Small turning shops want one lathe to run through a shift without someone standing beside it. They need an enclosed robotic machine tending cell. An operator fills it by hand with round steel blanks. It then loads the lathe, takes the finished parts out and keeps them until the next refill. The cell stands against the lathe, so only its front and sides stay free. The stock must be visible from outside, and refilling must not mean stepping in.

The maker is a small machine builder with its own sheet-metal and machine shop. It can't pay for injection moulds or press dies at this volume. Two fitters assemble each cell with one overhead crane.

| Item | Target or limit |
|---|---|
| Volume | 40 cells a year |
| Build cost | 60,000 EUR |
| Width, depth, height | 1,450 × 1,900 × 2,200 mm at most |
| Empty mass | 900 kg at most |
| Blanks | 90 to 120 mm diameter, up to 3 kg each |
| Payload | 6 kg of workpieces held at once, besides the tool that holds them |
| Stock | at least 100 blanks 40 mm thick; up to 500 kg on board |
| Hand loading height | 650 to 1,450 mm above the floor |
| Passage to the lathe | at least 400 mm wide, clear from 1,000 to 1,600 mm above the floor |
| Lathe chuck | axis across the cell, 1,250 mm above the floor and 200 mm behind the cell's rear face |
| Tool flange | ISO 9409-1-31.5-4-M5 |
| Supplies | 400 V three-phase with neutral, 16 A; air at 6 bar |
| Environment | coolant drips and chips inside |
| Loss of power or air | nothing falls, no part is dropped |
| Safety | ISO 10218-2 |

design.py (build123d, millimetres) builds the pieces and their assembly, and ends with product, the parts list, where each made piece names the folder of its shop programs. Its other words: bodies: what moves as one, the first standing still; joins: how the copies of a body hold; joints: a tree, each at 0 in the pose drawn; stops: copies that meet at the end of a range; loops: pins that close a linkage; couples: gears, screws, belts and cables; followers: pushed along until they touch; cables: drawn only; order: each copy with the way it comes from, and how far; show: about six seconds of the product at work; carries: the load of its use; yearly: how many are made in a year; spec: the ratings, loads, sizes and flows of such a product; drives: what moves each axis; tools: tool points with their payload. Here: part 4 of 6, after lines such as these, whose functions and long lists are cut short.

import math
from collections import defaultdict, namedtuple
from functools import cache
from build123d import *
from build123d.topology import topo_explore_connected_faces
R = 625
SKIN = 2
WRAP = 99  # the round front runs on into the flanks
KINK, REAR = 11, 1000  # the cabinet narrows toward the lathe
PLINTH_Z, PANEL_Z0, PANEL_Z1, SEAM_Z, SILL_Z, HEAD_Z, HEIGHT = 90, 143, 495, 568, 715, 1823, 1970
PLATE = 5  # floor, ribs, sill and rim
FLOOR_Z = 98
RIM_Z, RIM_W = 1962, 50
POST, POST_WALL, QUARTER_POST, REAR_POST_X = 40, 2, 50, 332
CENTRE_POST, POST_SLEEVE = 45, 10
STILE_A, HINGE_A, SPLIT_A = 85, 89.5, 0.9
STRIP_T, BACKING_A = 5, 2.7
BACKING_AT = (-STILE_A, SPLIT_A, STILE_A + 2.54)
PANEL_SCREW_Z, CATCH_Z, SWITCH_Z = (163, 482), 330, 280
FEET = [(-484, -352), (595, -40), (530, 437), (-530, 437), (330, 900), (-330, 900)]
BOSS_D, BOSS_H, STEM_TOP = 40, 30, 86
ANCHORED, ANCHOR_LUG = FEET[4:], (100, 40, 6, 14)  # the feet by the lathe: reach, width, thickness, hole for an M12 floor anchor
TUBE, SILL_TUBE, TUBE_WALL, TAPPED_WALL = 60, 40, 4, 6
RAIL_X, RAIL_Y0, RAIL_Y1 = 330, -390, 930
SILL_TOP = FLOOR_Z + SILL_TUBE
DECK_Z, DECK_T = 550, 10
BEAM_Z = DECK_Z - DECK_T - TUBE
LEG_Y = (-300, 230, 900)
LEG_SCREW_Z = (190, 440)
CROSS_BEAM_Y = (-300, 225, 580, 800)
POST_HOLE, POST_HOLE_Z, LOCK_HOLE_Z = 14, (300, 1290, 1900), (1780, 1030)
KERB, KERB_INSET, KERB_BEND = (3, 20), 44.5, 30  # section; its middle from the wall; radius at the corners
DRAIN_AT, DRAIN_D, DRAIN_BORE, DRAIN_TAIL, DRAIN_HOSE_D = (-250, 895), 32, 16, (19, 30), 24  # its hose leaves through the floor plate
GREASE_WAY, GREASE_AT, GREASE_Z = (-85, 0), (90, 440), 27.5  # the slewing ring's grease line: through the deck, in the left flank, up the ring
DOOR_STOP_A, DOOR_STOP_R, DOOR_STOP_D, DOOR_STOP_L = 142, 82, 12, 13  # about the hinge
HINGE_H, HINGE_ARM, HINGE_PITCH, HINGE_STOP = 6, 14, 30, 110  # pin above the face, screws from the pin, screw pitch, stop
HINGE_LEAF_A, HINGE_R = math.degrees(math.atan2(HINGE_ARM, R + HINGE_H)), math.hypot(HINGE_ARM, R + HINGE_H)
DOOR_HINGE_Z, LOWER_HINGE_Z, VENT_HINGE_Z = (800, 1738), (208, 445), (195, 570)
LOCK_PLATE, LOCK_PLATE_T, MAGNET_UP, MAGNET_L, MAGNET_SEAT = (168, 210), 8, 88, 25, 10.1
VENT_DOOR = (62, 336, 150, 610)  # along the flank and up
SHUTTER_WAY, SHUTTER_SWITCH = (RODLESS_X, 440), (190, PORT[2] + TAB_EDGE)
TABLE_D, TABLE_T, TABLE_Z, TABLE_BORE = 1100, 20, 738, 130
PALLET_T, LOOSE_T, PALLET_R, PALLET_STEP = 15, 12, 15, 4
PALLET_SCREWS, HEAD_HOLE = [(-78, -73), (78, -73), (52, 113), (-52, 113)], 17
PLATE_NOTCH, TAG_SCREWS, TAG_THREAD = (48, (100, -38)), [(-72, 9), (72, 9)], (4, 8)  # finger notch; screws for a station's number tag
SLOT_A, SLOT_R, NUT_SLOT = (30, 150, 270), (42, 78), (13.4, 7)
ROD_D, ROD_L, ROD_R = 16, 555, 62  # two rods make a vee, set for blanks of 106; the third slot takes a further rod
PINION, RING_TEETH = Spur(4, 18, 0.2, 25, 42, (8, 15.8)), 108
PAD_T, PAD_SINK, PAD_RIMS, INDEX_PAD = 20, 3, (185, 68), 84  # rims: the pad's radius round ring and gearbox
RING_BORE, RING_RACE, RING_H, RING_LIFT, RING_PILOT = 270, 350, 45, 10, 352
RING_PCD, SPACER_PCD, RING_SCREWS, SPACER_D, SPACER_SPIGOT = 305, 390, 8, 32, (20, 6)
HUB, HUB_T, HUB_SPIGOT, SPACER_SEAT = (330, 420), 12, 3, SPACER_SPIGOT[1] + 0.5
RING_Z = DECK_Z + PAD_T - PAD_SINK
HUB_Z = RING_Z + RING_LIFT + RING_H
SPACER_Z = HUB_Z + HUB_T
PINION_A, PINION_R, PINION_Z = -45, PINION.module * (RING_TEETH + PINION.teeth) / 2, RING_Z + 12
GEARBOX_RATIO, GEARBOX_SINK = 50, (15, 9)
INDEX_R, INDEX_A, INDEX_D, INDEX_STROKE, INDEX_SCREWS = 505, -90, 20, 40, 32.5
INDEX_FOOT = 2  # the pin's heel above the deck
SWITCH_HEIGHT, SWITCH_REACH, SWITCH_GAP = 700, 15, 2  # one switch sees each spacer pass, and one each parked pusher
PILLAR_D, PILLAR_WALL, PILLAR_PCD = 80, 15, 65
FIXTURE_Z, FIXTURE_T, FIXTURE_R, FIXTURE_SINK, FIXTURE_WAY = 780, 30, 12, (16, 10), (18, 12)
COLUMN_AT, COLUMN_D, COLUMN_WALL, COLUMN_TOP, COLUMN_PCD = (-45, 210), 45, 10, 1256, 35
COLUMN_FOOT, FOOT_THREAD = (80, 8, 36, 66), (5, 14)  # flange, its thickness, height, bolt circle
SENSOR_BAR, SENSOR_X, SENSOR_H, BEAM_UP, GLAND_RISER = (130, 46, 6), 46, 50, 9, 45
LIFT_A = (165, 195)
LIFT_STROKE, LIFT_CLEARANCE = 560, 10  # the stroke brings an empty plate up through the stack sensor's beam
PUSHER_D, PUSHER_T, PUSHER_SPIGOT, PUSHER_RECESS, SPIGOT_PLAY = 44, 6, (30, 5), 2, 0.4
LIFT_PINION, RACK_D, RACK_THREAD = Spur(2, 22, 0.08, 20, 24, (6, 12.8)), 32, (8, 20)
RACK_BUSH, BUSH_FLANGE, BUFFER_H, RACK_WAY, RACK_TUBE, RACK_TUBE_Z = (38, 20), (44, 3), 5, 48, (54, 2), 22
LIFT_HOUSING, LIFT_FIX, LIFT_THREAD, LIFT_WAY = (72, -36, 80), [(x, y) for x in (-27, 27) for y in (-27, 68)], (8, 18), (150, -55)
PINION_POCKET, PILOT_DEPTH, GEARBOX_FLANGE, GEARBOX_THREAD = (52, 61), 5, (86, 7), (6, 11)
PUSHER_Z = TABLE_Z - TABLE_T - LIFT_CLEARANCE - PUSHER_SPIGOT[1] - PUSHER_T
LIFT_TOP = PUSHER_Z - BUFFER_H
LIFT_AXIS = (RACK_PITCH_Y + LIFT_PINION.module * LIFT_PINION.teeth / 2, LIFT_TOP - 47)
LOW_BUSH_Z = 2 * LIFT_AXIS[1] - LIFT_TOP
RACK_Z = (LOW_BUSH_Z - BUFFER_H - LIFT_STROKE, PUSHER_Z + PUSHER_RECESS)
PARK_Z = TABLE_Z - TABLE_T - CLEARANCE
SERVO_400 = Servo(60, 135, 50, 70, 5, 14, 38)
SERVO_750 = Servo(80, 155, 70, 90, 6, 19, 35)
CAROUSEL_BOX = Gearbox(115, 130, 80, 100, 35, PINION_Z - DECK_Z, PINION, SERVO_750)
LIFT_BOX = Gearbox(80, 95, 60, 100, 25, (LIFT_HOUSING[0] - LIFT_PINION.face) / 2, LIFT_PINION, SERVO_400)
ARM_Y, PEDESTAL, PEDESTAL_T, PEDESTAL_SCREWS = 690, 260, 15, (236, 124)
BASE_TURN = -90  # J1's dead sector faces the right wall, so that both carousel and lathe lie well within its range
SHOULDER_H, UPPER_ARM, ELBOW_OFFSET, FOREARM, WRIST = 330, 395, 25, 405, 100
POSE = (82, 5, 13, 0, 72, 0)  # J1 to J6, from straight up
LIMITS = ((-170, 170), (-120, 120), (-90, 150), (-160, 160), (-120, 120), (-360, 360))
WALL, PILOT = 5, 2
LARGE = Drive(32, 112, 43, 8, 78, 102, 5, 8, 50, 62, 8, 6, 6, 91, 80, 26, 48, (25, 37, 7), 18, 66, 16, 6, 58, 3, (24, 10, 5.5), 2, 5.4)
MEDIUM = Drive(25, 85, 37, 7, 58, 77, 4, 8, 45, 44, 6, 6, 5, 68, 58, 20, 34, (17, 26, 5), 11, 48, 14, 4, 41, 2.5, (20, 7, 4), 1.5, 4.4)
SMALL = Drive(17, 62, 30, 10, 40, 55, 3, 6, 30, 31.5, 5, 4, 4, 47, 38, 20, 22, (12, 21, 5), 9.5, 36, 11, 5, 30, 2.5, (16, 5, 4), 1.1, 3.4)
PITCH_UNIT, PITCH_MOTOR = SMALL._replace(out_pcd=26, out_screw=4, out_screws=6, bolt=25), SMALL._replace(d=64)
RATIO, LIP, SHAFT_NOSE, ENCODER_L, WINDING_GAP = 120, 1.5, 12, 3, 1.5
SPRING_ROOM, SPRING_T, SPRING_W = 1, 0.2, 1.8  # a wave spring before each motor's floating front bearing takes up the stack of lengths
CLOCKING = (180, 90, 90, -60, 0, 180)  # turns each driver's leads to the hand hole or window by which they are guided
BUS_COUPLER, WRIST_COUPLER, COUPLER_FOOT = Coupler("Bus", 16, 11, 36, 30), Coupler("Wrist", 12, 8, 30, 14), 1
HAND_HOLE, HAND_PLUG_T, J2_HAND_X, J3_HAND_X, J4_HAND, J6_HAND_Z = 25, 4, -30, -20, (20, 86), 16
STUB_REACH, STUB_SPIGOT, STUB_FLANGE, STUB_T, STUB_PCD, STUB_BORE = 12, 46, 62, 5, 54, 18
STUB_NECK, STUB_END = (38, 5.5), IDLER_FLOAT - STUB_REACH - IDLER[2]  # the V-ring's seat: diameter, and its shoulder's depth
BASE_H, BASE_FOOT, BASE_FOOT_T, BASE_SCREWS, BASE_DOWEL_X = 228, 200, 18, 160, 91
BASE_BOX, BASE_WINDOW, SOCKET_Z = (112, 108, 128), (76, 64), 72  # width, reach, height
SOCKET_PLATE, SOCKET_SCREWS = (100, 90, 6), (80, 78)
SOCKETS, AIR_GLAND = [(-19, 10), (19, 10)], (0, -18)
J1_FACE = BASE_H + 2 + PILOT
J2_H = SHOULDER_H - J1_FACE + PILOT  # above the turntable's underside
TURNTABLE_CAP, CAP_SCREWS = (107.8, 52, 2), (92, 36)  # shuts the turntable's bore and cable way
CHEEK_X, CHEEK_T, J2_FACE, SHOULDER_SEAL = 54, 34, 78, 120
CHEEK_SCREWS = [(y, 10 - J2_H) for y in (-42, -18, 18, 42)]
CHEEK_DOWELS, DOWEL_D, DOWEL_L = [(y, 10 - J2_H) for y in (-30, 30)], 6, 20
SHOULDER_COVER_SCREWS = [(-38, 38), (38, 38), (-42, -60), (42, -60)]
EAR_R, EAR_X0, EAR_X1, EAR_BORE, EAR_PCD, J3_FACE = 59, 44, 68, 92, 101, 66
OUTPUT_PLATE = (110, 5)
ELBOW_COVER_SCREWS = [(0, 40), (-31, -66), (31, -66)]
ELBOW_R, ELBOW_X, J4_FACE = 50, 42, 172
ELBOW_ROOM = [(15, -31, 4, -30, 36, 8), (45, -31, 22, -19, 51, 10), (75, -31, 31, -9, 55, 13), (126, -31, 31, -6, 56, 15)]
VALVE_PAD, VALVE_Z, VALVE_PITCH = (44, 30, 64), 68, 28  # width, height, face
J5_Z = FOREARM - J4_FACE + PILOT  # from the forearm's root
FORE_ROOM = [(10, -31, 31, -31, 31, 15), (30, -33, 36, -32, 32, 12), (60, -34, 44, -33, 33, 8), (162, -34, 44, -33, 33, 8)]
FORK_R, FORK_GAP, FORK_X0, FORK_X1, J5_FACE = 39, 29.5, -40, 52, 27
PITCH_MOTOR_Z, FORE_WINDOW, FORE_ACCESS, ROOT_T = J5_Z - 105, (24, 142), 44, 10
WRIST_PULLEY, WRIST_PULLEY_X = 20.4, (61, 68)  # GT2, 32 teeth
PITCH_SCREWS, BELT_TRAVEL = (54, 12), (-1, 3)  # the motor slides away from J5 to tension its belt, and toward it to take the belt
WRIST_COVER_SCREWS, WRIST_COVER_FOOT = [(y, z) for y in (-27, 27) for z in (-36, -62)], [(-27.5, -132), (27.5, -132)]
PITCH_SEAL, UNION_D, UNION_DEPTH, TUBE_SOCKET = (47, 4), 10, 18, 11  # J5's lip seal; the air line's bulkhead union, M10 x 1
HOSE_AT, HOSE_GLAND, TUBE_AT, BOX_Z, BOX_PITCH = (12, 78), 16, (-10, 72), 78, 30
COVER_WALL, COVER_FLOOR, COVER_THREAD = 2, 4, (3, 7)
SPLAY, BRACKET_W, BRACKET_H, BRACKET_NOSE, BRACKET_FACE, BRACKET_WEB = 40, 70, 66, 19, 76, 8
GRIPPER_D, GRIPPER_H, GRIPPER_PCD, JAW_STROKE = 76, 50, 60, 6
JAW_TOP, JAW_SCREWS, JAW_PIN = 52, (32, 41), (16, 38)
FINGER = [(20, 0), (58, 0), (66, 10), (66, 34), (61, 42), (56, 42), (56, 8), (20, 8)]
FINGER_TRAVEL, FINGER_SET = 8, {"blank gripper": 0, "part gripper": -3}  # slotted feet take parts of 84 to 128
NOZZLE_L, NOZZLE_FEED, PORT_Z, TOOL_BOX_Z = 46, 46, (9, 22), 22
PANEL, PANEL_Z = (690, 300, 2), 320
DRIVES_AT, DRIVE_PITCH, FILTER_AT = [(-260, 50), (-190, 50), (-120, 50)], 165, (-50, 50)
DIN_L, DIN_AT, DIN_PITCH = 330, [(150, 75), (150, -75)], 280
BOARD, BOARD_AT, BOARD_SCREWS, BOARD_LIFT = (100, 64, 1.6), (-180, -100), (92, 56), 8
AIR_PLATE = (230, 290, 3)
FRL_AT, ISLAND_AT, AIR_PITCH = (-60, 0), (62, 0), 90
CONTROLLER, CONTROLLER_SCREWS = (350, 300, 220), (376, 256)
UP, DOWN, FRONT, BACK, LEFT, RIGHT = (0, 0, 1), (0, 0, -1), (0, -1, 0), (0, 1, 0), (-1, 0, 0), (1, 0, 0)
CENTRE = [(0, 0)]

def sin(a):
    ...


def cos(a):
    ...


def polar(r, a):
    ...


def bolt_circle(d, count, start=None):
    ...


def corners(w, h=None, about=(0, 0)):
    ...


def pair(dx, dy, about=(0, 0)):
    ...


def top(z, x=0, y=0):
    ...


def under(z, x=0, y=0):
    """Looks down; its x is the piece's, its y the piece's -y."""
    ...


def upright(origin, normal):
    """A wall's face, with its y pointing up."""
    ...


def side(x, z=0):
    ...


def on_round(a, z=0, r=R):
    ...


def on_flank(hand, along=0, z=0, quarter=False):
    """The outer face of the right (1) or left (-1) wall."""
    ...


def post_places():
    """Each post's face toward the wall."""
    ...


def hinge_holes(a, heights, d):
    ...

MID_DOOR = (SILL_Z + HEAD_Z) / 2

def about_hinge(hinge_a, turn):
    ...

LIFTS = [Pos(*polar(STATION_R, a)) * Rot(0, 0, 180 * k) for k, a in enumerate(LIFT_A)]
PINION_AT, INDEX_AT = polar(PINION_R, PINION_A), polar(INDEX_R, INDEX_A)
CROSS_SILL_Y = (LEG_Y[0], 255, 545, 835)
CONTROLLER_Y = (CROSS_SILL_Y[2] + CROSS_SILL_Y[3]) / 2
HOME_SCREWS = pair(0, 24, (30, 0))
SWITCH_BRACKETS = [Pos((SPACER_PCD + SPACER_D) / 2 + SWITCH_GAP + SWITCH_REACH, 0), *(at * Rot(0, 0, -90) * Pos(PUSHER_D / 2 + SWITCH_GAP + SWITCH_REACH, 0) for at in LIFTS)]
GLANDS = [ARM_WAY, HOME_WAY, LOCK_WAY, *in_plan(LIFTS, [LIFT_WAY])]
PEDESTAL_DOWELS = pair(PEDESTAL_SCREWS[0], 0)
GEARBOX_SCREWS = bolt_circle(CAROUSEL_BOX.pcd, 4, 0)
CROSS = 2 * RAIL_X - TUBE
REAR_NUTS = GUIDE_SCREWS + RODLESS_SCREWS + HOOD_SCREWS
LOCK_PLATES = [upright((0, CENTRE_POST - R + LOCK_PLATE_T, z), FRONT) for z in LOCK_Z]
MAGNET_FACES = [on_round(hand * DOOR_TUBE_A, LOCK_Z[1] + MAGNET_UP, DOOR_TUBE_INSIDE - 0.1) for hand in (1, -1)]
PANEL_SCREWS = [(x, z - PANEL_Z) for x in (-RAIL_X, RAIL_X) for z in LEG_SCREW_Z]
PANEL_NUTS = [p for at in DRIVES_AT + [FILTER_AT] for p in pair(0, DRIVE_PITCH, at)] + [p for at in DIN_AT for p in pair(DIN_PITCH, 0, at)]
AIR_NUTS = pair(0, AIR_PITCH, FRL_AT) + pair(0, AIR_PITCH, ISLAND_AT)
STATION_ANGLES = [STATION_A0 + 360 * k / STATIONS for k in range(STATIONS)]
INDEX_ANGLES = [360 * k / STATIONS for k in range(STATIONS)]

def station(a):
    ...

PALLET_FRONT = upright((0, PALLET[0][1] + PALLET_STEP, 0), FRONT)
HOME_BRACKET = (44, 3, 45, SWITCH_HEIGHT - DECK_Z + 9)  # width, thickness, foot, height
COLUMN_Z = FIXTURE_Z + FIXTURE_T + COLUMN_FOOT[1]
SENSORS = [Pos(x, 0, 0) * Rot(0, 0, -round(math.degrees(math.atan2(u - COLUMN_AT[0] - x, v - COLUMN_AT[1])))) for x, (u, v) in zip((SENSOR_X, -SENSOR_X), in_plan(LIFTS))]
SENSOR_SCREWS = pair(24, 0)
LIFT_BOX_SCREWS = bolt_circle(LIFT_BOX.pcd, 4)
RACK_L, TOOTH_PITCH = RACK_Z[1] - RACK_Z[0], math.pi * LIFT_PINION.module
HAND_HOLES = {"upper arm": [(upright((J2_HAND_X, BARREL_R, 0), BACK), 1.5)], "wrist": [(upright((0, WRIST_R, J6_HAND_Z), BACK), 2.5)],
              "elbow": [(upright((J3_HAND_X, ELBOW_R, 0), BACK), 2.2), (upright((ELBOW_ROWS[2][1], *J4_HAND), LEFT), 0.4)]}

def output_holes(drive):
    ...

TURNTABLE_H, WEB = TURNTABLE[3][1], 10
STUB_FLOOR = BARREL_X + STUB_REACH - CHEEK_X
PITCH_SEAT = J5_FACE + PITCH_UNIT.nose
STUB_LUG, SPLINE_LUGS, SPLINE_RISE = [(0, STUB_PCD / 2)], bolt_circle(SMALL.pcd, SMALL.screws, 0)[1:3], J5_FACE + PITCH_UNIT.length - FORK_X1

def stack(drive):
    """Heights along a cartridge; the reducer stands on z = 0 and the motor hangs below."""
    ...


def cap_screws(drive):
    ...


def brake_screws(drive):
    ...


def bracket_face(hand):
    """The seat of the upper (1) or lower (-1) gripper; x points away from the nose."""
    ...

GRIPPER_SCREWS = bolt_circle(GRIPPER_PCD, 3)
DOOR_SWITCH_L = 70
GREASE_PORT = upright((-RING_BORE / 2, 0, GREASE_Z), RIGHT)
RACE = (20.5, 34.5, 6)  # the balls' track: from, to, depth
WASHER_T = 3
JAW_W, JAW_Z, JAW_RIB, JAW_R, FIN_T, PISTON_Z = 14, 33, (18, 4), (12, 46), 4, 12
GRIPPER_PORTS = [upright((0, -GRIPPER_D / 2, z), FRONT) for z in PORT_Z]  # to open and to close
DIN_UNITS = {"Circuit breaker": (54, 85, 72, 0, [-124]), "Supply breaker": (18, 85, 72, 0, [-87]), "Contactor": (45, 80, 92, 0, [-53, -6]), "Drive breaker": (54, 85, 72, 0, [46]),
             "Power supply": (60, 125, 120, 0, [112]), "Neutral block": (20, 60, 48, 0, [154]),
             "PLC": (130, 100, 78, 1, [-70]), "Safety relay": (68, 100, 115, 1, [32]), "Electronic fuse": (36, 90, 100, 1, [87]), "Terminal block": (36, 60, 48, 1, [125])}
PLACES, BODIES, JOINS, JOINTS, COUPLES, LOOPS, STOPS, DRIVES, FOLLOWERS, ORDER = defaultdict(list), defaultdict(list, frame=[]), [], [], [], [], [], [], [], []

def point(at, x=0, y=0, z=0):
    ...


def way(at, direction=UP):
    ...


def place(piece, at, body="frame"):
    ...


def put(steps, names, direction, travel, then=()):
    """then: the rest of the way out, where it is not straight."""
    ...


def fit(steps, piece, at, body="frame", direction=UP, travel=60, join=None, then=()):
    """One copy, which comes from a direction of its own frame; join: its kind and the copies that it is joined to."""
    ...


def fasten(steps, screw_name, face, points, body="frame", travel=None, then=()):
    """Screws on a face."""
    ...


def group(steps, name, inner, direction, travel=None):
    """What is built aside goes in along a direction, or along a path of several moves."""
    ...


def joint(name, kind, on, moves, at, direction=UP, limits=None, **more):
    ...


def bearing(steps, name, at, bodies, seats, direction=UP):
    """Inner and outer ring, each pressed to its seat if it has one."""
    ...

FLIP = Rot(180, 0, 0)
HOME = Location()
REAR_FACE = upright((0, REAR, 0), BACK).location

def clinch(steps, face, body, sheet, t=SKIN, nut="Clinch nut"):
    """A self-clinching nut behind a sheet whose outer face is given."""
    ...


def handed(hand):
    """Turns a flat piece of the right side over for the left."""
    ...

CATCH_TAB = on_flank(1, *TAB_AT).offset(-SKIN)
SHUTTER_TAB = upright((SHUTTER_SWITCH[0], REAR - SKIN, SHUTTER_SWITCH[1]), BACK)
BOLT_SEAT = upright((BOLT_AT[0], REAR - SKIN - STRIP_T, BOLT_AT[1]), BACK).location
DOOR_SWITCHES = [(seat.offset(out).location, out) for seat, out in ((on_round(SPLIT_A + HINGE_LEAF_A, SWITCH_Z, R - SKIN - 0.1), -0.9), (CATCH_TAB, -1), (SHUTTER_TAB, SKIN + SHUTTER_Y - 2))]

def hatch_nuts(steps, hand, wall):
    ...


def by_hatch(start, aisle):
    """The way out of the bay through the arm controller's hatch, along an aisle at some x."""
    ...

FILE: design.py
def weld_cabinet():
    """MIG fillets on the frame, stitch welds on the skins; powder coated as one."""
    def weld(piece, at, *others, direction=UP, travel=100, steps=ORDER):
        name, = put(steps, [place(piece, at)], direction, travel)
        JOINS.extend([name, other, "weld"] for other in others)
        return name

    def lying(x, y, z, along):
        """A tube with its drilled face up."""
        return Plane((x, y, z), x_dir=Vector(along).cross(Vector(UP)), z_dir=along)

    floor = weld("Floor plate", Pos(0, 0, FLOOR_Z - PLATE))
    for at in FEET:
        weld("Foot boss", Pos(*at, FLOOR_Z - PLATE - BOSS_H), floor, direction=DOWN, travel=30)
    low, high, inner = FLOOR_Z + SILL_TUBE / 2, BEAM_Z + TUBE / 2, CROSS / 2
    sills = [weld("Long sill", lying(x, RAIL_Y0, low, BACK), floor) for x in (-RAIL_X, RAIL_X)]
    for y, hand in zip(CROSS_SILL_Y, (1, -1, 1, -1)):
        weld("Cross sill", lying(-hand * inner, y, low, (hand, 0, 0)), floor, *sills)
    for piece, (x, y) in zip(("Left outrigger", "Right outrigger", "Rear outrigger", "Rear outrigger"), FEET):
        hand = math.copysign(1, x)
        weld(piece, lying(hand * (inner + TUBE), y, low, (hand, 0, 0)), floor, sills[x > 0])
    beams = []
    for x, sill in zip((-RAIL_X, RAIL_X), sills):
        legs = [weld("Leg", Pos(x, y, SILL_TOP) * Rot(0, 0, 90 * (y > 0)), sill) for y in LEG_Y]
        beams.append(weld("Long beam", lying(x, RAIL_Y0, high, BACK), *legs))
    cross = [weld("Cross beam", lying(-inner, y, high, RIGHT).location * Rot(0, 0, 180), *beams) for y in CROSS_BEAM_Y]
    tubes = [weld("Rack tube", at * Pos(0, 0, RACK_TUBE_Z), floor) for at in LIFTS]
    deck = weld("Deck", Pos(0, 0, DECK_Z - DECK_T), *beams, *cross, *tubes)
    weld("Ring pad", Pos(0, 0, DECK_Z), deck)  # pads, kerb and tubes are welded all round, to be tight
    weld("Index pad", Pos(*INDEX_AT, DECK_Z), deck)
    for hand in (1, -1):
        weld("Kerb", Pos(0, 0, DECK_Z + KERB[1] / 2) * handed(hand), deck)
    posts = [weld("Post", wall.location * Pos(0, FLOOR_Z, -POST / 2) * Rot(-90, 0, 0) * Rot(0, 0, 180), floor, travel=500) for wall in post_places()]
    strips = [weld("Backing strip", Rot(0, 0, a), floor, direction=(*polar(1, a), 0)) for a in BACKING_AT]
    rib = weld("Rib", Pos(0, 0, PANEL_Z1), *strips, posts[0], posts[2], direction=FRONT, travel=800)
    cleats = []
    for wall, post in zip(post_places(), posts):
        hand = math.copysign(1, wall.origin.X)
        cleats.append(weld("Sill cleat", wall.location * Pos(hand * POST / 2, SILL_Z - PLATE, -POST / 2) * Rot(0, 0, 45 * hand - 135), post, direction=way(wall, (hand, 0, 0))))
    sill = weld("Sill plate", Pos(0, 0, SILL_Z - PLATE), *cleats, travel=1300)
    plinth = weld("Plinth band", HOME, floor, direction=DOWN)
    waist = weld("Lower waist band", HOME, rib, travel=1500)
    weld("Upper waist band", HOME, sill, travel=1500)
    for piece, hand in (("Left stile", -1), ("Right stile", 1)):
        weld(piece, HOME, plinth, waist, direction=(hand, 0, 0))
    centre = weld("Centre post", Pos(0, CENTRE_POST / 2 - R, SILL_Z), sill)
    lock_seat = weld("Lower lock plate", LOCK_PLATES[1], centre, direction=BACK)
    hinged = [weld("Hinge strip", Pos(0, 0, MID_DOOR), sill, direction=RIGHT)]
    hinged.append(weld("Left hinge strip", Pos(0, 0, MID_DOOR), sill, direction=LEFT))
    head = weld("Rib", Pos(0, 0, HEAD_Z), centre, *hinged, posts[0], posts[2], travel=200)
    for hand, a, z, seat in ((1, HINGE_A, HEAD_Z, head), (-1, HINGE_A, HEAD_Z, head), (1, STILE_A, PANEL_Z1, rib)):
        x, y, _ = point(about_hinge(a, DOOR_STOP_A), DOOR_STOP_R)
        weld("Door stop", Pos(hand * x, y, z - DOOR_STOP_L), seat, direction=DOWN, travel=20)
    rim = weld("Roof rim", Pos(0, 0, RIM_Z - PLATE), *posts)
    weld("Top band", HOME, head, rim, travel=200)
    steps = []
    hatch_nuts(steps, -1, weld("Left flank", Rot(0, 0, -WRAP) * Pos(0, -R, 0), floor, rim, hinged[1], *posts[2:4], steps=steps))
    group(ORDER, "left flank", steps, way(on_flank(-1)), 100)
    steps, tab = [], CATCH_TAB
    wall = weld("Right flank", Rot(0, 0, WRAP) * Pos(0, -R, 0), floor, rim, hinged[0], *posts[:2], steps=steps)
    weld("Catch tab", tab.offset(-STRIP_T), wall, direction=way(tab, DOWN), steps=steps)
    for x, z, _ in hinge_holes(VENT_DOOR[0] - HINGE_ARM, VENT_HINGE_Z, 0):
        clinch(steps, on_flank(1, x, z), "frame", wall)
    hatch_nuts(steps, 1, wall)
    group(ORDER, "right flank", steps, way(tab), 100)
    steps = []
    wall = weld("Rear wall", REAR_FACE * Pos(0, 0, -SKIN), floor, rim, *posts[4:], steps=steps)
    weld("Catch tab", SHUTTER_TAB.offset(-STRIP_T), wall, direction=FRONT, steps=steps)
    weld("Catch tab", BOLT_SEAT * Rot(0, 0, 180), wall, direction=FRONT, steps=steps)
    for p in REAR_NUTS:
        clinch(steps, REAR_FACE * Pos(*p), "frame", wall)
    group(ORDER, "rear wall", steps, BACK, 100)
    bush = place("Cable bush", under(SILL_Z - PLATE, 0, CENTRE_POST / 2 - R))
    ORDER.append({"put": [bush], "path": [[0, 0, -20], [0, 200, 0], [0, 0, HEIGHT]]})
    JOINS.append([bush, sill, "press"])
    for x, y in GLANDS:
        fit(ORDER, "Deck gland", top(DECK_Z, x, y), travel=50, then=[[-x, -y, 0], [0, 0, HEIGHT]])
    fit(ORDER, "Gland", top(DECK_Z, *GREASE_WAY), travel=HEIGHT)
    fit(ORDER, "Drain nipple", under(DECK_Z - DECK_T, *DRAIN_AT), travel=150, then=by_hatch((*DRAIN_AT, DECK_Z - 160), 0))
    fit(ORDER, "Drain gland", top(FLOOR_Z, *DRAIN_AT), travel=100, then=by_hatch((*DRAIN_AT, FLOOR_Z + 100), 0))
    fit(ORDER, "Drain strainer", top(DECK_Z, *DRAIN_AT), travel=80, join=("rests", deck), then=[[0, ARM_Y - DRAIN_AT[1], 0], [-400, 0, 0]])
    for at in FEET:
        foot, kind = [], "Anchor" if at in ANCHORED else "Foot"
        turn = Pos(*at) * Rot(0, 0, (90 - math.copysign(180 - WRAP - KINK, at[0])) * (at in ANCHORED))
        put(foot, [place(f"{kind} pad", turn), place(f"{kind} stem", turn)], UP, 10)
        fit(foot, "Foot nut", Pos(*at, FLOOR_Z - PLATE - BOSS_H - 10))
        group(ORDER, f"foot {FEET.index(at) + 1}", foot, DOWN, 30)
    for at, _ in DOOR_SWITCHES:
        fit(ORDER, "Door switch", at, travel=DOOR_SWITCH_L + 20)
    for (at, out), onward in zip(DOOR_SWITCHES, ([[250, -500, 0]], [[0, -80, -120], [300, 0, 0]], [[0, 0, HEIGHT]])):
        ORDER.append({"put": [place("Switch nut", at * Pos(0, 0, -out - STRIP_T) * FLIP)], "path": [[100 * v for v in way(at, DOWN)], *onward]})
    for face in MAGNET_FACES:
        fit(ORDER, "Magnet", face.offset(-MAGNET_L), join=("glue", lock_seat))
    return fit(ORDER, "Door ejector", on_round(SPLIT_A + HINGE_LEAF_A, CATCH_Z, R - SKIN), join=("glue", strips[1]))


def servo(name, at, rotor_body):
    return [place(f"{name} stator", at), place(f"{name} rotor", at, rotor_body)]


SWITCHES = [(at * upright((-SWITCH_REACH, 0, SWITCH_HEIGHT), LEFT).location) for at in SWITCH_BRACKETS]


def fit_switch(k):
    at = SWITCH_BRACKETS[k] * Pos(0, 0, DECK_Z)
    fit(ORDER, "Home bracket", at)
    fasten(ORDER, "Cap screw M5x12", at * Pos(0, 0, HOME_BRACKET[1]), HOME_SCREWS)
    fit(ORDER, "Proximity switch", SWITCHES[k], direction=DOWN, travel=30)
    fit(ORDER, "Sensor nut", at * side(HOME_BRACKET[1], SWITCH_HEIGHT - DECK_Z).location, travel=20)


def fit_pinion(steps, piece, box, at, body):
    pinion = fit(steps, piece, at * Pos(0, 0, box.reach), body)
    end = at * Pos(0, 0, box.reach + box.pinion.face)
    fit(steps, "End washer", end, body)
    fasten(steps, "Cap screw M8x20", end * Pos(0, 0, WASHER_T), CENTRE, body)
    return pinion


CAROUSEL_MOTOR = Pos(*PINION_AT, DECK_Z - CAROUSEL_BOX.length)


def fit_carousel_drive():
    fit(ORDER, "Centre pillar", Pos(0, 0, DECK_Z), travel=1500)
    fasten(ORDER, "Cap screw M8x25", under(DECK_Z - DECK_T), bolt_circle(PILLAR_PCD, 4), travel=120, then=[[400, -700, 0]])
    box = Pos(*PINION_AT, DECK_Z)
    turn = box * Rot(0, 0, -PINION_A)
    gears = [place("Gearbox case", box), place("Gearbox output", turn, "pinion"), place("Gearbox input", box, "carousel rotor")]
    ORDER.append({"put": gears, "path": [[0, 0, -150], [0, -600, 0]]})
    fasten(ORDER, "Cap screw M8x25", box * Pos(0, 0, PAD_T - GEARBOX_SINK[1]), GEARBOX_SCREWS)
    motor = servo("Carousel servo", CAROUSEL_MOTOR, "carousel rotor")
    ORDER.append({"put": motor, "path": [[0, 0, -45], [0, -600, 0]]})
    fasten(ORDER, "Cap screw M6x20", CAROUSEL_MOTOR * under(-8).location, bolt_circle(SERVO_750.pcd, 4), travel=SERVO_750.length + 20, then=[[0, -600, 0]])
    JOINS.append([motor[1], gears[2], "clamp"])
    race = put(ORDER, [place("Slewing ring inner", Pos(0, 0, RING_Z)), place("Slewing ring outer", Pos(0, 0, RING_Z), "carousel")], UP, 1500)
    fasten(ORDER, "Cap screw M10x60", top(RING_Z + RING_H), bolt_circle(RING_PCD, RING_SCREWS))
    fit(ORDER, "Grease fitting", on(Pos(0, 0, RING_Z), GREASE_PORT), travel=20, then=[[0, 0, HEIGHT]])
    pinion = fit_pinion(ORDER, "Pinion", CAROUSEL_BOX, turn, "pinion")
    joint("carousel", "hinge", "frame", "carousel", Pos(0, 0, RING_Z + RACE[0]))
    joint("pinion", "hinge", "frame", "pinion", box)
    joint("carousel rotor", "hinge", "frame", "carousel rotor", CAROUSEL_MOTOR)
    COUPLES.append({"follows": "pinion", "drive": "carousel", "ratio": -RING_TEETH / PINION.teeth, "between": [pinion, race[1]]})
    COUPLES.append({"follows": "carousel rotor", "drive": "pinion", "ratio": GEARBOX_RATIO, "between": [gears[2], gears[1]], "unit": True})
    # 2.39 Nm x 300 x 0.85. It indexes with ramps of 90 deg/s2, 0.07 g at the stacks, so that blanks stay in their vees
    DRIVES.append({"joint": "carousel", "by": motor, "rated": 600, "peak": 1500, "speed": 60, "brake": True})

    at = Pos(*INDEX_AT, DECK_Z - DECK_T)
    cylinder = [place("Index cylinder", at), place("Index piston", at, "index pin")]
    ORDER.append({"put": cylinder, "path": [[0, 0, -80], [0, -500, 0]]})
    fit(ORDER, "Pin guide", Pos(*INDEX_AT, RING_Z))
    fasten(ORDER, "Cap screw M6x50", top(RING_Z + 10, *INDEX_AT), corners(INDEX_SCREWS))
    fit(ORDER, "Index pin", Pos(*INDEX_AT, DECK_Z + INDEX_FOOT), "index pin", travel=160)
    joint("index pin", "slide", "frame", "index pin", Pos(*INDEX_AT, PARK_Z), limits=(0, INDEX_STROKE))
    STOPS.extend({"joint": "index pin", "at": end, "between": cylinder[::-1]} for end in (0, INDEX_STROKE))
    DRIVES.append({"joint": "index pin", "by": cylinder, "rated": 400, "peak": 480, "speed": 150})  # 32 bore at 6 bar
    fit_switch(0)


LIFT_BOXES = [at * upright((LIFT_HOUSING[0] / 2, *LIFT_AXIS), LEFT).location for at in LIFTS]
LIFT_MOTORS = [box * Pos(0, 0, -LIFT_BOX.length) * Rot(0, 0, -90) for box in LIFT_BOXES]


def fit_lift(k):
    """Returns the pusher and the rack."""
    lift, wheel, rotor = f"lift {k + 1}", f"lift pinion {k + 1}", f"lift rotor {k + 1}"
    at, box, steps, inward = LIFTS[k], LIFT_BOXES[k], [], way(LIFTS[k], LEFT)
    housing = fit(steps, "Lift housing", at * Pos(0, 0, DECK_Z))
    buffers = []
    for face in (at * top(LIFT_TOP).location, at * under(LOW_BUSH_Z).location):
        bush = fit(steps, "Rack bush", face * Pos(0, 0, -RACK_BUSH[1]), travel=90, join=("press", housing))
        buffers.append(fit(steps, "Buffer", face, join=("glue", bush)))
    rack = fit(steps, "Lift rack", at * Pos(0, 0, RACK_Z[0]), lift, travel=RACK_L + 20)
    pusher = fit(steps, "Pusher", at * Pos(0, 0, PUSHER_Z), lift)
    fasten(steps, "Countersunk screw M8x25", at * Pos(0, 0, PUSHER_Z + PUSHER_T + PUSHER_SPIGOT[1]), CENTRE, lift)
    tail = fit(steps, "Stop washer", at * under(RACK_Z[0]).location, lift)
    fasten(steps, "Button screw M8x20", at * under(RACK_Z[0] - WASHER_T).location, CENTRE, lift)
    drive = []
    gears = put(drive, [place("Lift gearbox case", box), place("Lift gearbox output", box, wheel), place("Lift gearbox input", box * Rot(0, 0, -90), rotor)], UP, 10)
    pinion = fit_pinion(drive, "Lift pinion", LIFT_BOX, box, wheel)
    group(steps, f"lift gearbox {k + 1}", drive, way(box, DOWN), 80)
    fasten(steps, "Cap screw M6x16", box * under(-GEARBOX_FLANGE[1]).location, LIFT_BOX_SCREWS, travel=LIFT_BOX.length + 20)
    group(ORDER, lift, steps, UP, 2000)
    for x in (LIFT_FIX[0][0], LIFT_FIX[-1][0]):
        fasten(ORDER, "Cap screw M8x25", at * under(DECK_Z - DECK_T).location, [(u, -v) for u, v in LIFT_FIX if u == x], travel=120, then=[way(at, (x, 0, 0)), [0, CONTROLLER_Y - point(at)[1], 0], [-900, 0, 0]])
    motor, out = servo("Lift servo", LIFT_MOTORS[k], rotor), [[0, -120, 0], [0, 0, HEIGHT]]
    ORDER.append({"put": motor, "path": [[-45 * v for v in inward], *out]})
    fasten(ORDER, "Cap screw M5x20", LIFT_MOTORS[k] * under(-8).location, bolt_circle(SERVO_400.pcd, 4), travel=SERVO_400.length + 20, then=out)
    JOINS.append([motor[1], gears[2], "clamp"])
    fit_switch(k + 1)
    joint(lift, "slide", "frame", lift, at * Pos(0, 0, LIFT_TOP), limits=(0, LIFT_STROKE))
    joint(wheel, "hinge", "frame", wheel, box)
    joint(rotor, "hinge", "frame", rotor, LIFT_MOTORS[k])
    STOPS.extend({"joint": lift, "at": end, "between": between} for end, between in ((0, [pusher, buffers[0]]), (LIFT_STROKE, [tail, buffers[1]])))
    COUPLES.append({"follows": wheel, "drive": lift, "ratio": 360 / (TOOTH_PITCH * LIFT_PINION.teeth), "between": [pinion, rack]})
    COUPLES.append({"follows": rotor, "drive": wheel, "ratio": GEARBOX_RATIO, "between": [gears[2], gears[1]], "unit": True})
    DRIVES.append({"joint": lift, "by": motor, "rated": 2600, "peak": 7000, "speed": 125, "brake": True})  # 1.27 Nm x 50 x 0.9 on a radius of 22
    return [pusher, rack]

def fit_table(pushers):
    spacers = bolt_circle(SPACER_PCD, RING_SCREWS)
    fit(ORDER, "Table hub", Pos(0, 0, HUB_Z - HUB_SPIGOT), "carousel", travel=1500)
    put(ORDER, [place("Table spacer", Pos(*p, SPACER_Z), "carousel") for p in spacers], UP, 200)
    steps = []
    table = fit(steps, "Table", Pos(0, 0, TABLE_Z - TABLE_T), "carousel")
    bushes = put(steps, [place("Index bush", Pos(*polar(INDEX_R, a), TABLE_Z), "carousel") for a in INDEX_ANGLES], UP, 30)
    JOINS.extend([bush, table, "press"] for bush in bushes)
    group(ORDER, "table", steps, UP, 1300)
    fasten(ORDER, "Cap screw M10x130", top(TABLE_Z), spacers, "carousel")
    for a in STATION_ANGLES:
        at, steps = station(a) * Pos(0, 0, TABLE_Z), []
        pallet = fit(steps, "Pallet", at, "carousel")
        rods = [at * Rot(0, 0, turn) * Pos(ROD_R, 0, 0) for turn in SLOT_A[:2]]
        put(steps, [place("Rod bolt", rod * Pos(0, 0, NUT_SLOT[1]) * FLIP, "carousel") for rod in rods], DOWN, 30)
        put(steps, [place("Guide rod", rod * Pos(0, 0, PALLET_T), "carousel") for rod in rods], UP, 30)
        fasten(steps, "Button screw M4x6", at * PALLET_FRONT.location, TAG_SCREWS, "carousel")
        group(ORDER, f"pallet {STATION_ANGLES.index(a) + 1}", steps, UP, 600)
        fasten(ORDER, "Button screw M8x30", at * Pos(0, 0, PALLET_T), PALLET_SCREWS, "carousel")  # their domes lead the loose plate home
        if a in LIFT_A:
            name = f"stack {LIFT_A.index(a) + 1}"
            plate = fit(ORDER, "Loose plate", at * Pos(0, 0, PALLET_T), name, travel=ROD_L + 10)
            joint(name, "slide", "carousel", name, rods[0] * Pos(0, 0, PALLET_T), limits=(0, LIFT_STROKE + PUSHER_Z + PUSHER_T - TABLE_Z - PALLET_T), comes_out=True)
            FOLLOWERS.append({"joint": name, "between": [plate, *pushers[LIFT_A.index(a)]], "toward": -1})
        else:
            fit(ORDER, "Loose plate", at * Pos(0, 0, PALLET_T), "carousel", travel=ROD_L + 10, join=("rests", pallet))
    fit(ORDER, "Centre plate", Pos(0, 0, FIXTURE_Z), travel=600)
    fasten(ORDER, "Cap screw M8x35", top(FIXTURE_Z + FIXTURE_T - 10), bolt_circle(PILLAR_PCD, 4))
    at, steps = Pos(*COLUMN_AT, 0), []
    foot = fit(ORDER, "Column foot", at * Pos(0, 0, FIXTURE_Z + FIXTURE_T))
    fasten(ORDER, "Cap screw M5x20", at * Pos(0, 0, COLUMN_Z), bolt_circle(COLUMN_FOOT[3], 4))
    fit(ORDER, "Sensor column", at * Pos(0, 0, COLUMN_Z), join=("glue", foot))
    head = at * Pos(0, 0, COLUMN_TOP)
    fit(steps, "Sensor bar", head)
    for sensor in SENSORS:
        fit(steps, "Stack sensor", head * sensor * Pos(0, 0, SENSOR_BAR[2]))
        fasten(steps, "Cap screw M4x12", head * sensor * FLIP, SENSOR_SCREWS)
    fit(steps, "Gland riser", head * Pos(0, 0, SENSOR_BAR[2]))
    fit(steps, "Gland", head * Pos(0, 0, SENSOR_BAR[2] + GLAND_RISER))
    group(ORDER, "sensor head", steps, UP, 60)
    fasten(ORDER, "Cap screw M4x16", head * Pos(0, 0, SENSOR_BAR[2]), bolt_circle(COLUMN_PCD, 4))


ARM_SEAT = Pos(0, ARM_Y, DECK_Z + PEDESTAL_T)
ARM_BASE = ARM_SEAT * Rot(0, 0, BASE_TURN)
SHOULDER = ARM_BASE * Rot(0, 0, POSE[0]) * Pos(0, 0, SHOULDER_H)
UPPER = SHOULDER * Rot(POSE[1], 0, 0)
EARS = UPPER * Pos(0, 0, UPPER_ARM)
ELBOW = EARS * Rot(POSE[2], 0, 0)
FORE = ELBOW * Pos(0, ELBOW_OFFSET, J4_FACE - PILOT) * Rot(0, 0, POSE[3])
FORK = FORE * Pos(0, 0, J5_Z)
HAND = FORK * Rot(POSE[4], 0, 0)
TOOL = HAND * Pos(0, 0, WRIST) * Rot(0, 0, POSE[5])
LINKS = ("frame", "shoulder", "upper arm", "elbow", "forearm", "wrist", "tool")
# Flat strain wave units at 120:1, by size: nominal torque (7,000 h at 2,000 rpm), limit for the average torque, and limit for repeated peaks
REDUCER_TORQUE = {32: (96, 151, 247), 25: (47, 75, 117), 17: (16, 27, 37)}
MOTOR_TORQUE, SPEEDS = {32: 2.1, 25: 1.0, 17: 0.29}, (240, 200, 270, 324, 324, 324)
# Stretched out with 6 kg, J2 holds 146 Nm and J3 68, under the average limits; at the chuck 85 and 63. With J3 at 63 Nm and a mean of 500 rpm, its unit lasts 11,000 h
MOTORS = {}


def on(frame, plane):
    return frame * plane.location


def motor_steps(n, drive, at, body):
    """Builds the motor of axis n; returns the steps and its shaft."""
    rotor, size, z, steps, spun = f"J{n} rotor", drive.size, stack(drive), [], []
    at = at * Rot(0, 0, CLOCKING[n - 1])
    housing = fit(steps, "Pitch motor housing" if drive is PITCH_MOTOR else f"Motor housing {size}", at, body)
    stator = fit(steps, f"Stator {size}", at * Pos(0, 0, z.stator), body, DOWN, join=("glue", housing))
    fit(steps, f"Wave spring {size}", at * Pos(0, 0, -LIP) * FLIP, body)
    shaft = fit(spun, f"Rotor shaft {size}", at, rotor)
    magnets = fit(spun, f"Rotor {size}", at * Pos(0, 0, z.stator), rotor, DOWN, 80, ("glue", shaft))
    bearing(spun, f"Motor bearing {size}", at * Pos(0, 0, z.wall - SPRING_ROOM), (rotor, body), (shaft, None))
    ending = []
    cap = fit(ending, f"Motor cap {size}", at, body)
    bearing(ending, f"Motor bearing {size}", at * Pos(0, 0, z.cap_end), (rotor, body), (shaft, cap), DOWN)
    fit(ending, f"Lead sleeve {size}", at * Pos(0, -drive.brake_pcd / 2, z.can_end + LIP), body, DOWN, 15, ("press", cap))
    group(spun, f"J{n} cap", ending, way(at, DOWN), 60)
    group(steps, rotor, spun, way(at, DOWN), 70)
    fasten(steps, f"Cap screw M{drive.small}x{drive.bearing[2] + 5}", on(at, under(z.cap_end)), cap_screws(drive), body)
    for unit, height in (("Brake", z.cap_end), ("Encoder", z.brake_end)):
        parts = put(steps, [place(f"{unit} {size}", at * Pos(0, 0, height), body), place(f"{unit} disc {size}", at * Pos(0, 0, height), rotor)], way(at, DOWN), 40)
        JOINS.append([parts[1], shaft, "glue"])
    fit(steps, f"Driver {size}", at * Pos(0, 0, z.encoder_end), body, DOWN, 30)
    fasten(steps, f"Cap screw M{drive.small}x{5 * math.ceil((z.cap_end - z.driver_end + 4) / 5)}", on(at, under(z.driver_end)), [(x, -y) for x, y in brake_screws(drive)], body)
    joint(rotor, "hinge", body, rotor, at * Pos(0, 0, z.wall))
    MOTORS[n] = at
    _, average, peak = REDUCER_TORQUE[size]  # the driver limits the current to these
    DRIVES.append({"joint": f"J{n}", "by": [stator, magnets], "rated": min(round(0.7 * RATIO * MOTOR_TORQUE[size]), average), "peak": peak, "speed": SPEEDS[n - 1], "brake": True})
    return steps, shaft


def cartridge(steps, n, drive, case, output, backward=False):
    """Motor and reducer of axis n, bolted into their link; case and output are the frames of the output face in the two links."""
    fixed, moving = LINKS[n - 1:n + 1][::-1 if backward else 1]
    at, size = case * Pos(0, 0, -drive.length), drive.size
    inner, shaft = motor_steps(n, drive, at, fixed)
    unit = put(inner, [place(f"Circular spline {size}", at, fixed), place(f"Flexspline {size}", output * Pos(0, 0, -drive.length), moving), place(f"Wave generator {size}", at, f"J{n} rotor")], way(at), 30)
    JOINS.append([unit[2], shaft, "press"])
    if n in (1, 4):
        fit(inner, f"Cable guard {size}", output * Pos(0, 0, -drive.length), moving, travel=130, join=("glue", unit[1]))
    group(steps, f"J{n} cartridge", inner, way(at), 150)
    fasten(steps, f"Cap screw M{drive.screw}x{drive.bolt}", case * Pos(0, 0, -drive.nose), bolt_circle(drive.pcd, drive.screws), fixed)
    COUPLES.append({"follows": f"J{n} rotor", "drive": f"J{n}", "ratio": RATIO if backward else -RATIO, "between": [unit[2], unit[1]], "unit": True})


def fit_stub(steps, face, body, link):
    """The axle goes through the fork with its V-ring and bearing on it."""
    inner = []
    axle = fit(inner, "Stub axle", face, body)
    fit(inner, "Axle liner", face, body, travel=30, join=("press", axle))
    fit(inner, "V-ring", face, body, DOWN, 30, ("press", axle))
    bearing(inner, "Idler bearing", face * Pos(0, 0, STUB_END), (body, link), (axle, None), DOWN)
    group(steps, f"{link} axle", inner, way(face), 60)
    fasten(steps, "Cap screw M3x12", face * Pos(0, 0, STUB_T), bolt_circle(STUB_PCD, 4), body)


def fit_cover(steps, piece, face, body, link, screws, floors=None):
    fit(steps, piece.split()[0] + " gasket", face, body, travel=40, join=("glue", link))
    fit(steps, piece, face, body, travel=40)
    fasten(steps, "Cap screw M3x10", face, [(*p, floor + COVER_FLOOR) for p, floor in zip(screws, floors or [0] * len(screws))], body)


# The plug pair on the way in to J2 to J6: under the shoulder's cover, under the elbow's, behind J4's hand hole, behind J5's motor, under the wrist's cover
COUPLERS = {2: (BUS_COUPLER, on(SHOULDER, upright((-CHEEK_X - CHEEK_T, -2.2, -50), LEFT)), "shoulder"), 3: (BUS_COUPLER, on(EARS, upright((-EAR_X1, -5.2, -41), LEFT)), "upper arm"),
            4: (WRIST_COUPLER, on(ELBOW, upright((ELBOW_ROOM[1][1], J4_HAND[0], 49), RIGHT)), "elbow"), 5: (WRIST_COUPLER, on(FORE, upright((-1, FORE_ROOM[2][3], 70), BACK)), "forearm"),
            6: (WRIST_COUPLER, on(FORE, upright((FORK_X0, 0, 174), LEFT)), "forearm")}


def fit_coupler(steps, n, link, travel=30, then=()):
    """Its crimped contacts are clicked in once the leads are threaded through the joint."""
    coupler, at, body = COUPLERS[n]
    socket, _ = put(steps, [place(f"{coupler.name} {half}", at, body) for half in ("socket", "plug")], way(at), travel, then)
    JOINS.append([socket, link, "glue"])


def fit_box(steps, face, body):
    fit(steps, "Junction box", face, body)
    fasten(steps, "Cap screw M4x16", face * Pos(0, 0, 10), pair(BOX_PITCH, 0), body)


def close_hand_holes(steps, body, frame, link):
    """Once the leads are plugged in."""
    for face, sunk in HAND_HOLES[body]:
        fit(steps, "Hand hole plug", on(frame, face.offset(-sunk)), body, travel=12, join=("press", link))


def fit_gripper(steps, name, at):
    jaws = [f"{name} jaw {k + 1}" for k in range(3)]
    body, piston = place("Gripper body", at, "tool"), place("Gripper piston", at, name)
    slides = [at * Rot(0, 0, 120 * k) for k in range(3)]
    put(steps, [body, piston, *[place("Gripper jaw", slide, jaw) for slide, jaw in zip(slides, jaws)]], way(at), 40)
    fasten(steps, "Cap screw M5x45", at * Pos(0, 0, 39.5), GRIPPER_SCREWS, "tool")
    joint(name, "slide", "tool", name, at * Pos(0, 0, PISTON_Z), DOWN, (0, JAW_STROKE))
    STOPS.extend({"joint": name, "at": end, "between": [piston, body]} for end in (0, JAW_STROKE))
    DRIVES.append({"joint": name, "by": [body, piston], "rated": 1550, "peak": 1550, "speed": 60})  # closing: 46 bore at 6 bar, 950 N, and the spring's 600 N
    for slide, jaw in zip(slides, jaws):
        fit(steps, "Finger", slide * Pos(FINGER_SET[name], 0, JAW_TOP), jaw, travel=20)
        fasten(steps, "Cap screw M4x16", slide * Pos(0, 0, JAW_TOP + FINGER[-1][1]), [(r, 0) for r in JAW_SCREWS], jaw)
        joint(jaw, "slide", "tool", jaw, slide * Pos(JAW_R[1] / 2, 0, JAW_Z), LEFT, (0, JAW_STROKE))
        LOOPS.append({"between": [name, jaw], "type": "slot", "at": point(slide, JAW_PIN[0], 0, JAW_PIN[1]), "axis": way(slide, BACK), "along": way(slide, (-cos(45), 0, sin(45)))})
    for port in GRIPPER_PORTS:
        fit(steps, "Air fitting", on(at, port), "tool", travel=12)


def fit_arm():
    for p in PEDESTAL_DOWELS:
        fit(ORDER, "Base dowel", ARM_SEAT * Pos(*p, -24), join=("press", "Deck-1"))
    pedestal = fit(ORDER, "Pedestal", Pos(0, ARM_Y, DECK_Z), travel=1500)
    fasten(ORDER, "Cap screw M10x25", ARM_SEAT, corners(*PEDESTAL_SCREWS))
    for p in pair(2 * BASE_DOWEL_X, 0):
        fit(ORDER, "Base dowel", ARM_BASE * Pos(*p, -12), join=("press", pedestal))
    steps = []
    fit(steps, "Arm base", ARM_BASE)
    plate = on(ARM_BASE, upright((0, BASE_BOX[1], SOCKET_Z), BACK))
    fit(steps, "Socket plate", plate)
    face = plate * Pos(0, 0, SOCKET_PLATE[2])
    fasten(steps, "Cap screw M4x12", face, corners(*SOCKET_SCREWS))
    put(steps, [place("Arm socket", face * Pos(*p)) for p in SOCKETS] + [place("Gland", face * Pos(*AIR_GLAND))], way(face), 20)

    table = SHOULDER * Pos(0, 0, -J2_H)
    cartridge(steps, 1, LARGE, ARM_BASE * Pos(0, 0, J1_FACE), table * Pos(0, 0, PILOT))
    turntable = fit(steps, "Turntable", table, "shoulder")
    fasten(steps, "Cap screw M8x20", table * Pos(0, 0, PILOT + WEB), output_holes(LARGE), "shoulder")
    fit(steps, "Turntable cap", table * Pos(0, 0, TURNTABLE_H), "shoulder")
    fasten(steps, "Cap screw M3x8", table * Pos(0, 0, TURNTABLE_H + TURNTABLE_CAP[2]), corners(*CAP_SCREWS), "shoulder")

    near, far, link = on(SHOULDER, side(CHEEK_X)), on(SHOULDER, side(-CHEEK_X)), []
    for p in CHEEK_DOWELS:
        fit(steps, "Cheek dowel", near * Pos(*p, -DOWEL_L / 2), "shoulder", travel=15, join=("press", turntable))
    drive_cheek = fit(steps, "Drive cheek", near, "shoulder")
    fasten(steps, "Cap screw M8x45", near * Pos(0, 0, CHEEK_T), CHEEK_SCREWS, "shoulder")
    fit(steps, "Shoulder seal", near * Pos(0, 0, 1), "shoulder", DOWN, 20, ("press", drive_cheek))
    upper = fit(link, "Upper arm", UPPER, "upper arm")
    cartridge(link, 2, LARGE, on(UPPER, side(J2_FACE)), on(SHOULDER, side(J2_FACE)), backward=True)
    group(steps, "upper arm", link, way(far), 150)
    fasten(steps, "Cap screw M8x20", near * Pos(0, 0, CHEEK_T), output_holes(LARGE), "shoulder")
    idler_cheek = fit(steps, "Idler cheek", far, "shoulder")
    fit_stub(steps, far * Pos(0, 0, STUB_FLOOR), "shoulder", "upper arm")
    fasten(steps, "Cap screw M8x45", far * Pos(0, 0, CHEEK_T), CHEEK_SCREWS, "shoulder")  # once the bearing has centred the cheek
    close_hand_holes(steps, "upper arm", UPPER, upper)
    fit_coupler(steps, 2, idler_cheek)
    for face, seat in ((near, drive_cheek), (far, idler_cheek)):
        fit_cover(steps, "Shoulder cover", face * Pos(0, 0, CHEEK_T), "shoulder", seat, SHOULDER_COVER_SCREWS)

    near, far = on(EARS, side(EAR_X1)), on(EARS, side(-EAR_X1))
    elbow, = put(steps, [place("Elbow", ELBOW, "elbow")], way(EARS), 130)
    fit_stub(steps, on(EARS, side(-ELBOW_X - STUB_REACH)), "upper arm", "elbow")
    cartridge(steps, 3, MEDIUM, on(ELBOW, side(J3_FACE)), on(EARS, side(J3_FACE)), backward=True)
    fit(steps, "Elbow seal", on(EARS, side(EAR_X0 + 4)), "upper arm", travel=40, join=("press", upper))
    fit(steps, "Output plate", near, "upper arm")
    face = near * Pos(0, 0, OUTPUT_PLATE[1])
    fasten(steps, "Cap screw M6x16", face, output_holes(MEDIUM), "upper arm")
    fasten(steps, "Button screw M4x12", face, bolt_circle(EAR_PCD, 8), "upper arm")
    fit_coupler(steps, 3, upper)
    fit_coupler(steps, 4, elbow, 18, [way(ELBOW, (0, 0, 200))])
    fit_cover(steps, "Elbow drive cover", near, "upper arm", upper, ELBOW_COVER_SCREWS, (OUTPUT_PLATE[1], 0, 0))
    fit_cover(steps, "Elbow cable cover", far, "upper arm", upper, ELBOW_COVER_SCREWS)
    pad = on(ELBOW, upright((0, VALVE_PAD[2], VALVE_Z), BACK))
    fit(steps, "Valve block", pad, "elbow")
    fasten(steps, "Cap screw M4x16", pad * Pos(0, 0, 8), pair(VALVE_PITCH, 0), "elbow")

    face = ELBOW * Pos(0, ELBOW_OFFSET, J4_FACE)
    cartridge(steps, 4, SMALL, face, FORE * Pos(0, 0, PILOT))
    fit(steps, "Wrist seal", face * Pos(0, 0, 3 - SMALL.nose), "elbow", travel=20, join=("press", elbow))
    close_hand_holes(steps, "elbow", ELBOW, elbow)
    forearm = fit(steps, "Forearm", FORE, "forearm")
    fasten(steps, "Cap screw M5x16", FORE * Pos(0, 0, ROOT_T), output_holes(SMALL), "forearm", 280)
    fit(steps, "Blanking plug", FORE * Pos(0, 0, FORE_ROOM[-1][0] + 2), "forearm", travel=120, join=("press", forearm))

    near, far = on(FORK, side(FORK_X1)), on(FORK, side(FORK_X0))
    fit(steps, "Pitch seal", on(FORK, side(PITCH_SEAT - PITCH_SEAL[1])), "forearm", travel=40, join=("press", forearm))
    wrist, = put(steps, [place("Wrist", HAND, "wrist")], way(FORK), 90)
    inward = upright((J5_FACE + PITCH_UNIT.length, 0, 0), LEFT)
    unit = put(steps, [place("Pitch circular spline", on(FORK, inward), "forearm"), place("Pitch flexspline", on(HAND, inward), "wrist"), place("Pitch wave generator", on(FORK, inward), "J5 input")], way(near), 50)
    fasten(steps, f"Cap screw M3x{PITCH_UNIT.bolt}", on(FORK, side(J5_FACE + PITCH_UNIT.length)), bolt_circle(SMALL.pcd, SMALL.screws), "forearm")
    fasten(steps, "Button screw M4x12", on(HAND, upright((J5_FACE - 6, 0, 0), LEFT)), output_holes(PITCH_UNIT), "wrist", 90)
    fit_stub(steps, far, "forearm", "wrist")
    fit(steps, "Air union", on(FORE, side(FORK_X1)) * Pos(*TUBE_AT), "forearm", travel=UNION_DEPTH + 10)
    fit_coupler(steps, 5, forearm, 28, [way(FORE, (0, 0, PITCH_MOTOR_Z - 70)), way(FORE, (100, 0, 0))])
    fit_coupler(steps, 6, forearm)
    at = on(FORE, side(FORK_X1 + SMALL.flange, PITCH_MOTOR_Z))
    inner, shaft = motor_steps(5, PITCH_MOTOR, at, "forearm")
    group(steps, "J5 motor", inner, way(at), 80)
    fasten(steps, "Cap screw M3x12", at, corners(*PITCH_SCREWS), "forearm")  # tightened once the belt is on and taut
    wheels = [fit(steps, "Wrist pulley", on(FORE, side(WRIST_PULLEY_X[0], z)), body, travel=20, join=("press", seat)) for z, body, seat in ((PITCH_MOTOR_Z, "J5 rotor", shaft), (J5_Z, "J5 input", unit[2]))]
    belt = place("Wrist belt", on(FORK, side(WRIST_PULLEY_X[0] + 0.5)), "forearm")
    steps.append({"put": [belt], "in_place": "wound"})
    joint("J5 input", "hinge", "forearm", "J5 input", on(FORK, inward), DOWN)
    COUPLES.append({"follows": "J5 input", "drive": "J5", "ratio": -RATIO, "between": [unit[2], unit[1]], "unit": True})
    COUPLES.append({"follows": "J5 rotor", "drive": "J5 input", "between": wheels, "belt": belt})
    for piece, face, lugs, rise in (("Wrist belt cover", near, SPLINE_LUGS, SPLINE_RISE), ("Wrist cable cover", far, STUB_LUG, STUB_T)):
        fit_cover(steps, piece, face, "forearm", forearm, WRIST_COVER_SCREWS + WRIST_COVER_FOOT)
        fasten(steps, "Cap screw M3x8", face * Pos(0, 0, rise + COVER_FLOOR), lugs, "forearm", 24)
    fit(steps, "Hose gland", on(FORE, side(FORK_X1)) * Pos(*HOSE_AT), "forearm", travel=15)
    fit_box(steps, on(FORE, side(FORK_X0, BOX_Z)), "forearm")

    face = HAND * Pos(0, 0, WRIST)
    cartridge(steps, 6, SMALL, face, TOOL)
    fit(steps, "Wrist seal", face * Pos(0, 0, 3 - SMALL.nose), "wrist", travel=20, join=("press", wrist))
    close_hand_holes(steps, "wrist", HAND, wrist)
    seat, tool = TOOL * Pos(0, 0, -1), []
    bracket = fit(tool, "Tool bracket", seat, "tool")
    fit(tool, "Flange dowel", TOOL * Pos(SMALL.out_pcd / 2, 0, -6), "tool", DOWN, 15, ("press", bracket))
    group(steps, "tool bracket", tool, way(TOOL), 30)
    fasten(steps, "Cap screw M5x16", TOOL * Pos(0, 0, BRACKET_WEB), output_holes(SMALL), "tool", 80)
    fit(steps, "Nozzle", seat * Pos(0, 0, BRACKET_H), "tool", travel=15)
    fit(steps, "Air fitting", on(seat, side(-BRACKET_W / 2, NOZZLE_FEED)), "tool", travel=15)
    fit_box(steps, on(seat, side(BRACKET_W / 2, TOOL_BOX_Z)), "tool")
    fit_gripper(steps, "blank gripper", on(seat, bracket_face(1)))
    fit_gripper(steps, "part gripper", on(seat, bracket_face(-1)))
    group(ORDER, "arm", steps, UP, 1500)
    for hand in (-1, 1):
        fasten(ORDER, "Cap screw M10x30", ARM_SEAT * Pos(0, 0, BASE_FOOT_T), pair(0, BASE_SCREWS, (hand * BASE_SCREWS / 2, 0)), travel=175, then=[[hand * 200, 0, 0], [0, 0, 1300]])
    # The arm's own ranges; in the cell the controller narrows them, to keep it off walls, sill and lifts
    for n, (at, direction) in enumerate(((table, UP), (UPPER, RIGHT), (ELBOW, RIGHT), (FORE, UP), (HAND, RIGHT), (TOOL, UP))):
        joint(f"J{n + 1}", "hinge", LINKS[n], LINKS[n + 1], at, direction, [end - POSE[n] for end in LIMITS[n]])


ELECTRICS = upright((0, LEG_Y[0] - TUBE / 2 - PANEL[2], PANEL_Z), FRONT).location
PNEUMATICS = upright((RAIL_X + TUBE / 2 + AIR_PLATE[2], LEG_Y[1], PANEL_Z), RIGHT).location
EARTH = [upright((-RAIL_X + TUBE / 2, LEG_Y[1], z), RIGHT).location * Rot(0, 0, turn) for z, turn in zip(LEG_SCREW_Z, (90, 0))]


def fit_controls():
    steps = []
    plate = fit(steps, "Electrical plate", ELECTRICS * Pos(0, 0, -PANEL[2]))
    for p in corners(*BOARD_SCREWS, BOARD_AT):
        fit(steps, "Standoff", ELECTRICS * Pos(*p, -PANEL[2]), direction=DOWN, travel=12, join=("press", plate))
    for p in PANEL_NUTS:
        clinch(steps, ELECTRICS * Pos(*p), "frame", plate, PANEL[2], "Small clinch nut")
    board = ELECTRICS * Pos(*BOARD_AT, BOARD_LIFT - PANEL[2])
    fit(steps, "Brake board", board)
    fasten(steps, "Cap screw M3x8", board * Pos(0, 0, BOARD[2]), corners(*BOARD_SCREWS))
    for piece, at in [("Servo drive", at) for at in DRIVES_AT] + [("Line filter", FILTER_AT)]:
        fit(steps, piece, ELECTRICS * Pos(*at))
        fasten(steps, "Cap screw M4x8", ELECTRICS * Pos(*at, 3), pair(0, DRIVE_PITCH))
    rails = []
    for at in DIN_AT:
        rails.append(fit(steps, "DIN rail", ELECTRICS * Pos(*at)))
        fasten(steps, "Cap screw M4x6", ELECTRICS * Pos(*at, 1), pair(DIN_PITCH, 0))
    for piece, (*_, rail, places) in DIN_UNITS.items():
        for x in places:
            fit(steps, piece, ELECTRICS * Pos(*DIN_AT[rail]) * Pos(x, 0), direction=RIGHT, travel=DIN_L, join=("clamp", rails[rail]))
    group(ORDER, "electrical plate", steps, [[0, -8, 0], [950, 0, 0]])
    fasten(ORDER, "Cap screw M6x8", ELECTRICS, PANEL_SCREWS)
    for stud in EARTH:  # on spots that are masked from the powder
        way_out = [[0, -130, 0], [-250, -560, 0]]
        ORDER.append({"put": [place("Earth lug", stud)], "path": [[16, 0, 0], *way_out]})
        fasten(ORDER, "Cap screw M6x8", stud * Pos(0, 0, 1), CENTRE, then=way_out)

    steps = []
    plate = fit(steps, "Air plate", PNEUMATICS * Pos(0, 0, -AIR_PLATE[2]))
    for p in AIR_NUTS:
        clinch(steps, PNEUMATICS * Pos(*p), "frame", plate, AIR_PLATE[2], "Small clinch nut")
    for piece, at in (("Air service unit", FRL_AT), ("Valve island", ISLAND_AT)):
        fit(steps, piece, PNEUMATICS * Pos(*at))
        fasten(steps, "Cap screw M4x8", PNEUMATICS * Pos(*at, 3), pair(0, AIR_PITCH))
    group(ORDER, "air plate", steps, [[30, 0, 0], [0, 62, 0], [350, 0, 0]])
    fasten(ORDER, "Cap screw M6x10", PNEUMATICS, [(0, z - PANEL_Z) for z in LEG_SCREW_Z])
    fit(ORDER, "Arm controller", Pos(0, CONTROLLER_Y, SILL_TOP), direction=LEFT, travel=800)
    fasten(ORDER, "Cap screw M6x10", top(SILL_TOP + 3, 0, CONTROLLER_Y), corners(*CONTROLLER_SCREWS))


POST_FACES = [wall.offset(-POST).location for wall in post_places()]
GROMMETS = [face * Pos(0, z) * FLIP for face in POST_FACES[:3] for z in POST_HOLE_Z] + [upright((0, CENTRE_POST - R, z), BACK).location for z in LOCK_HOLE_Z]
GROMMETS.append(upright((SHUTTER_WAY[0], REAR, SHUTTER_WAY[1]), BACK).location)
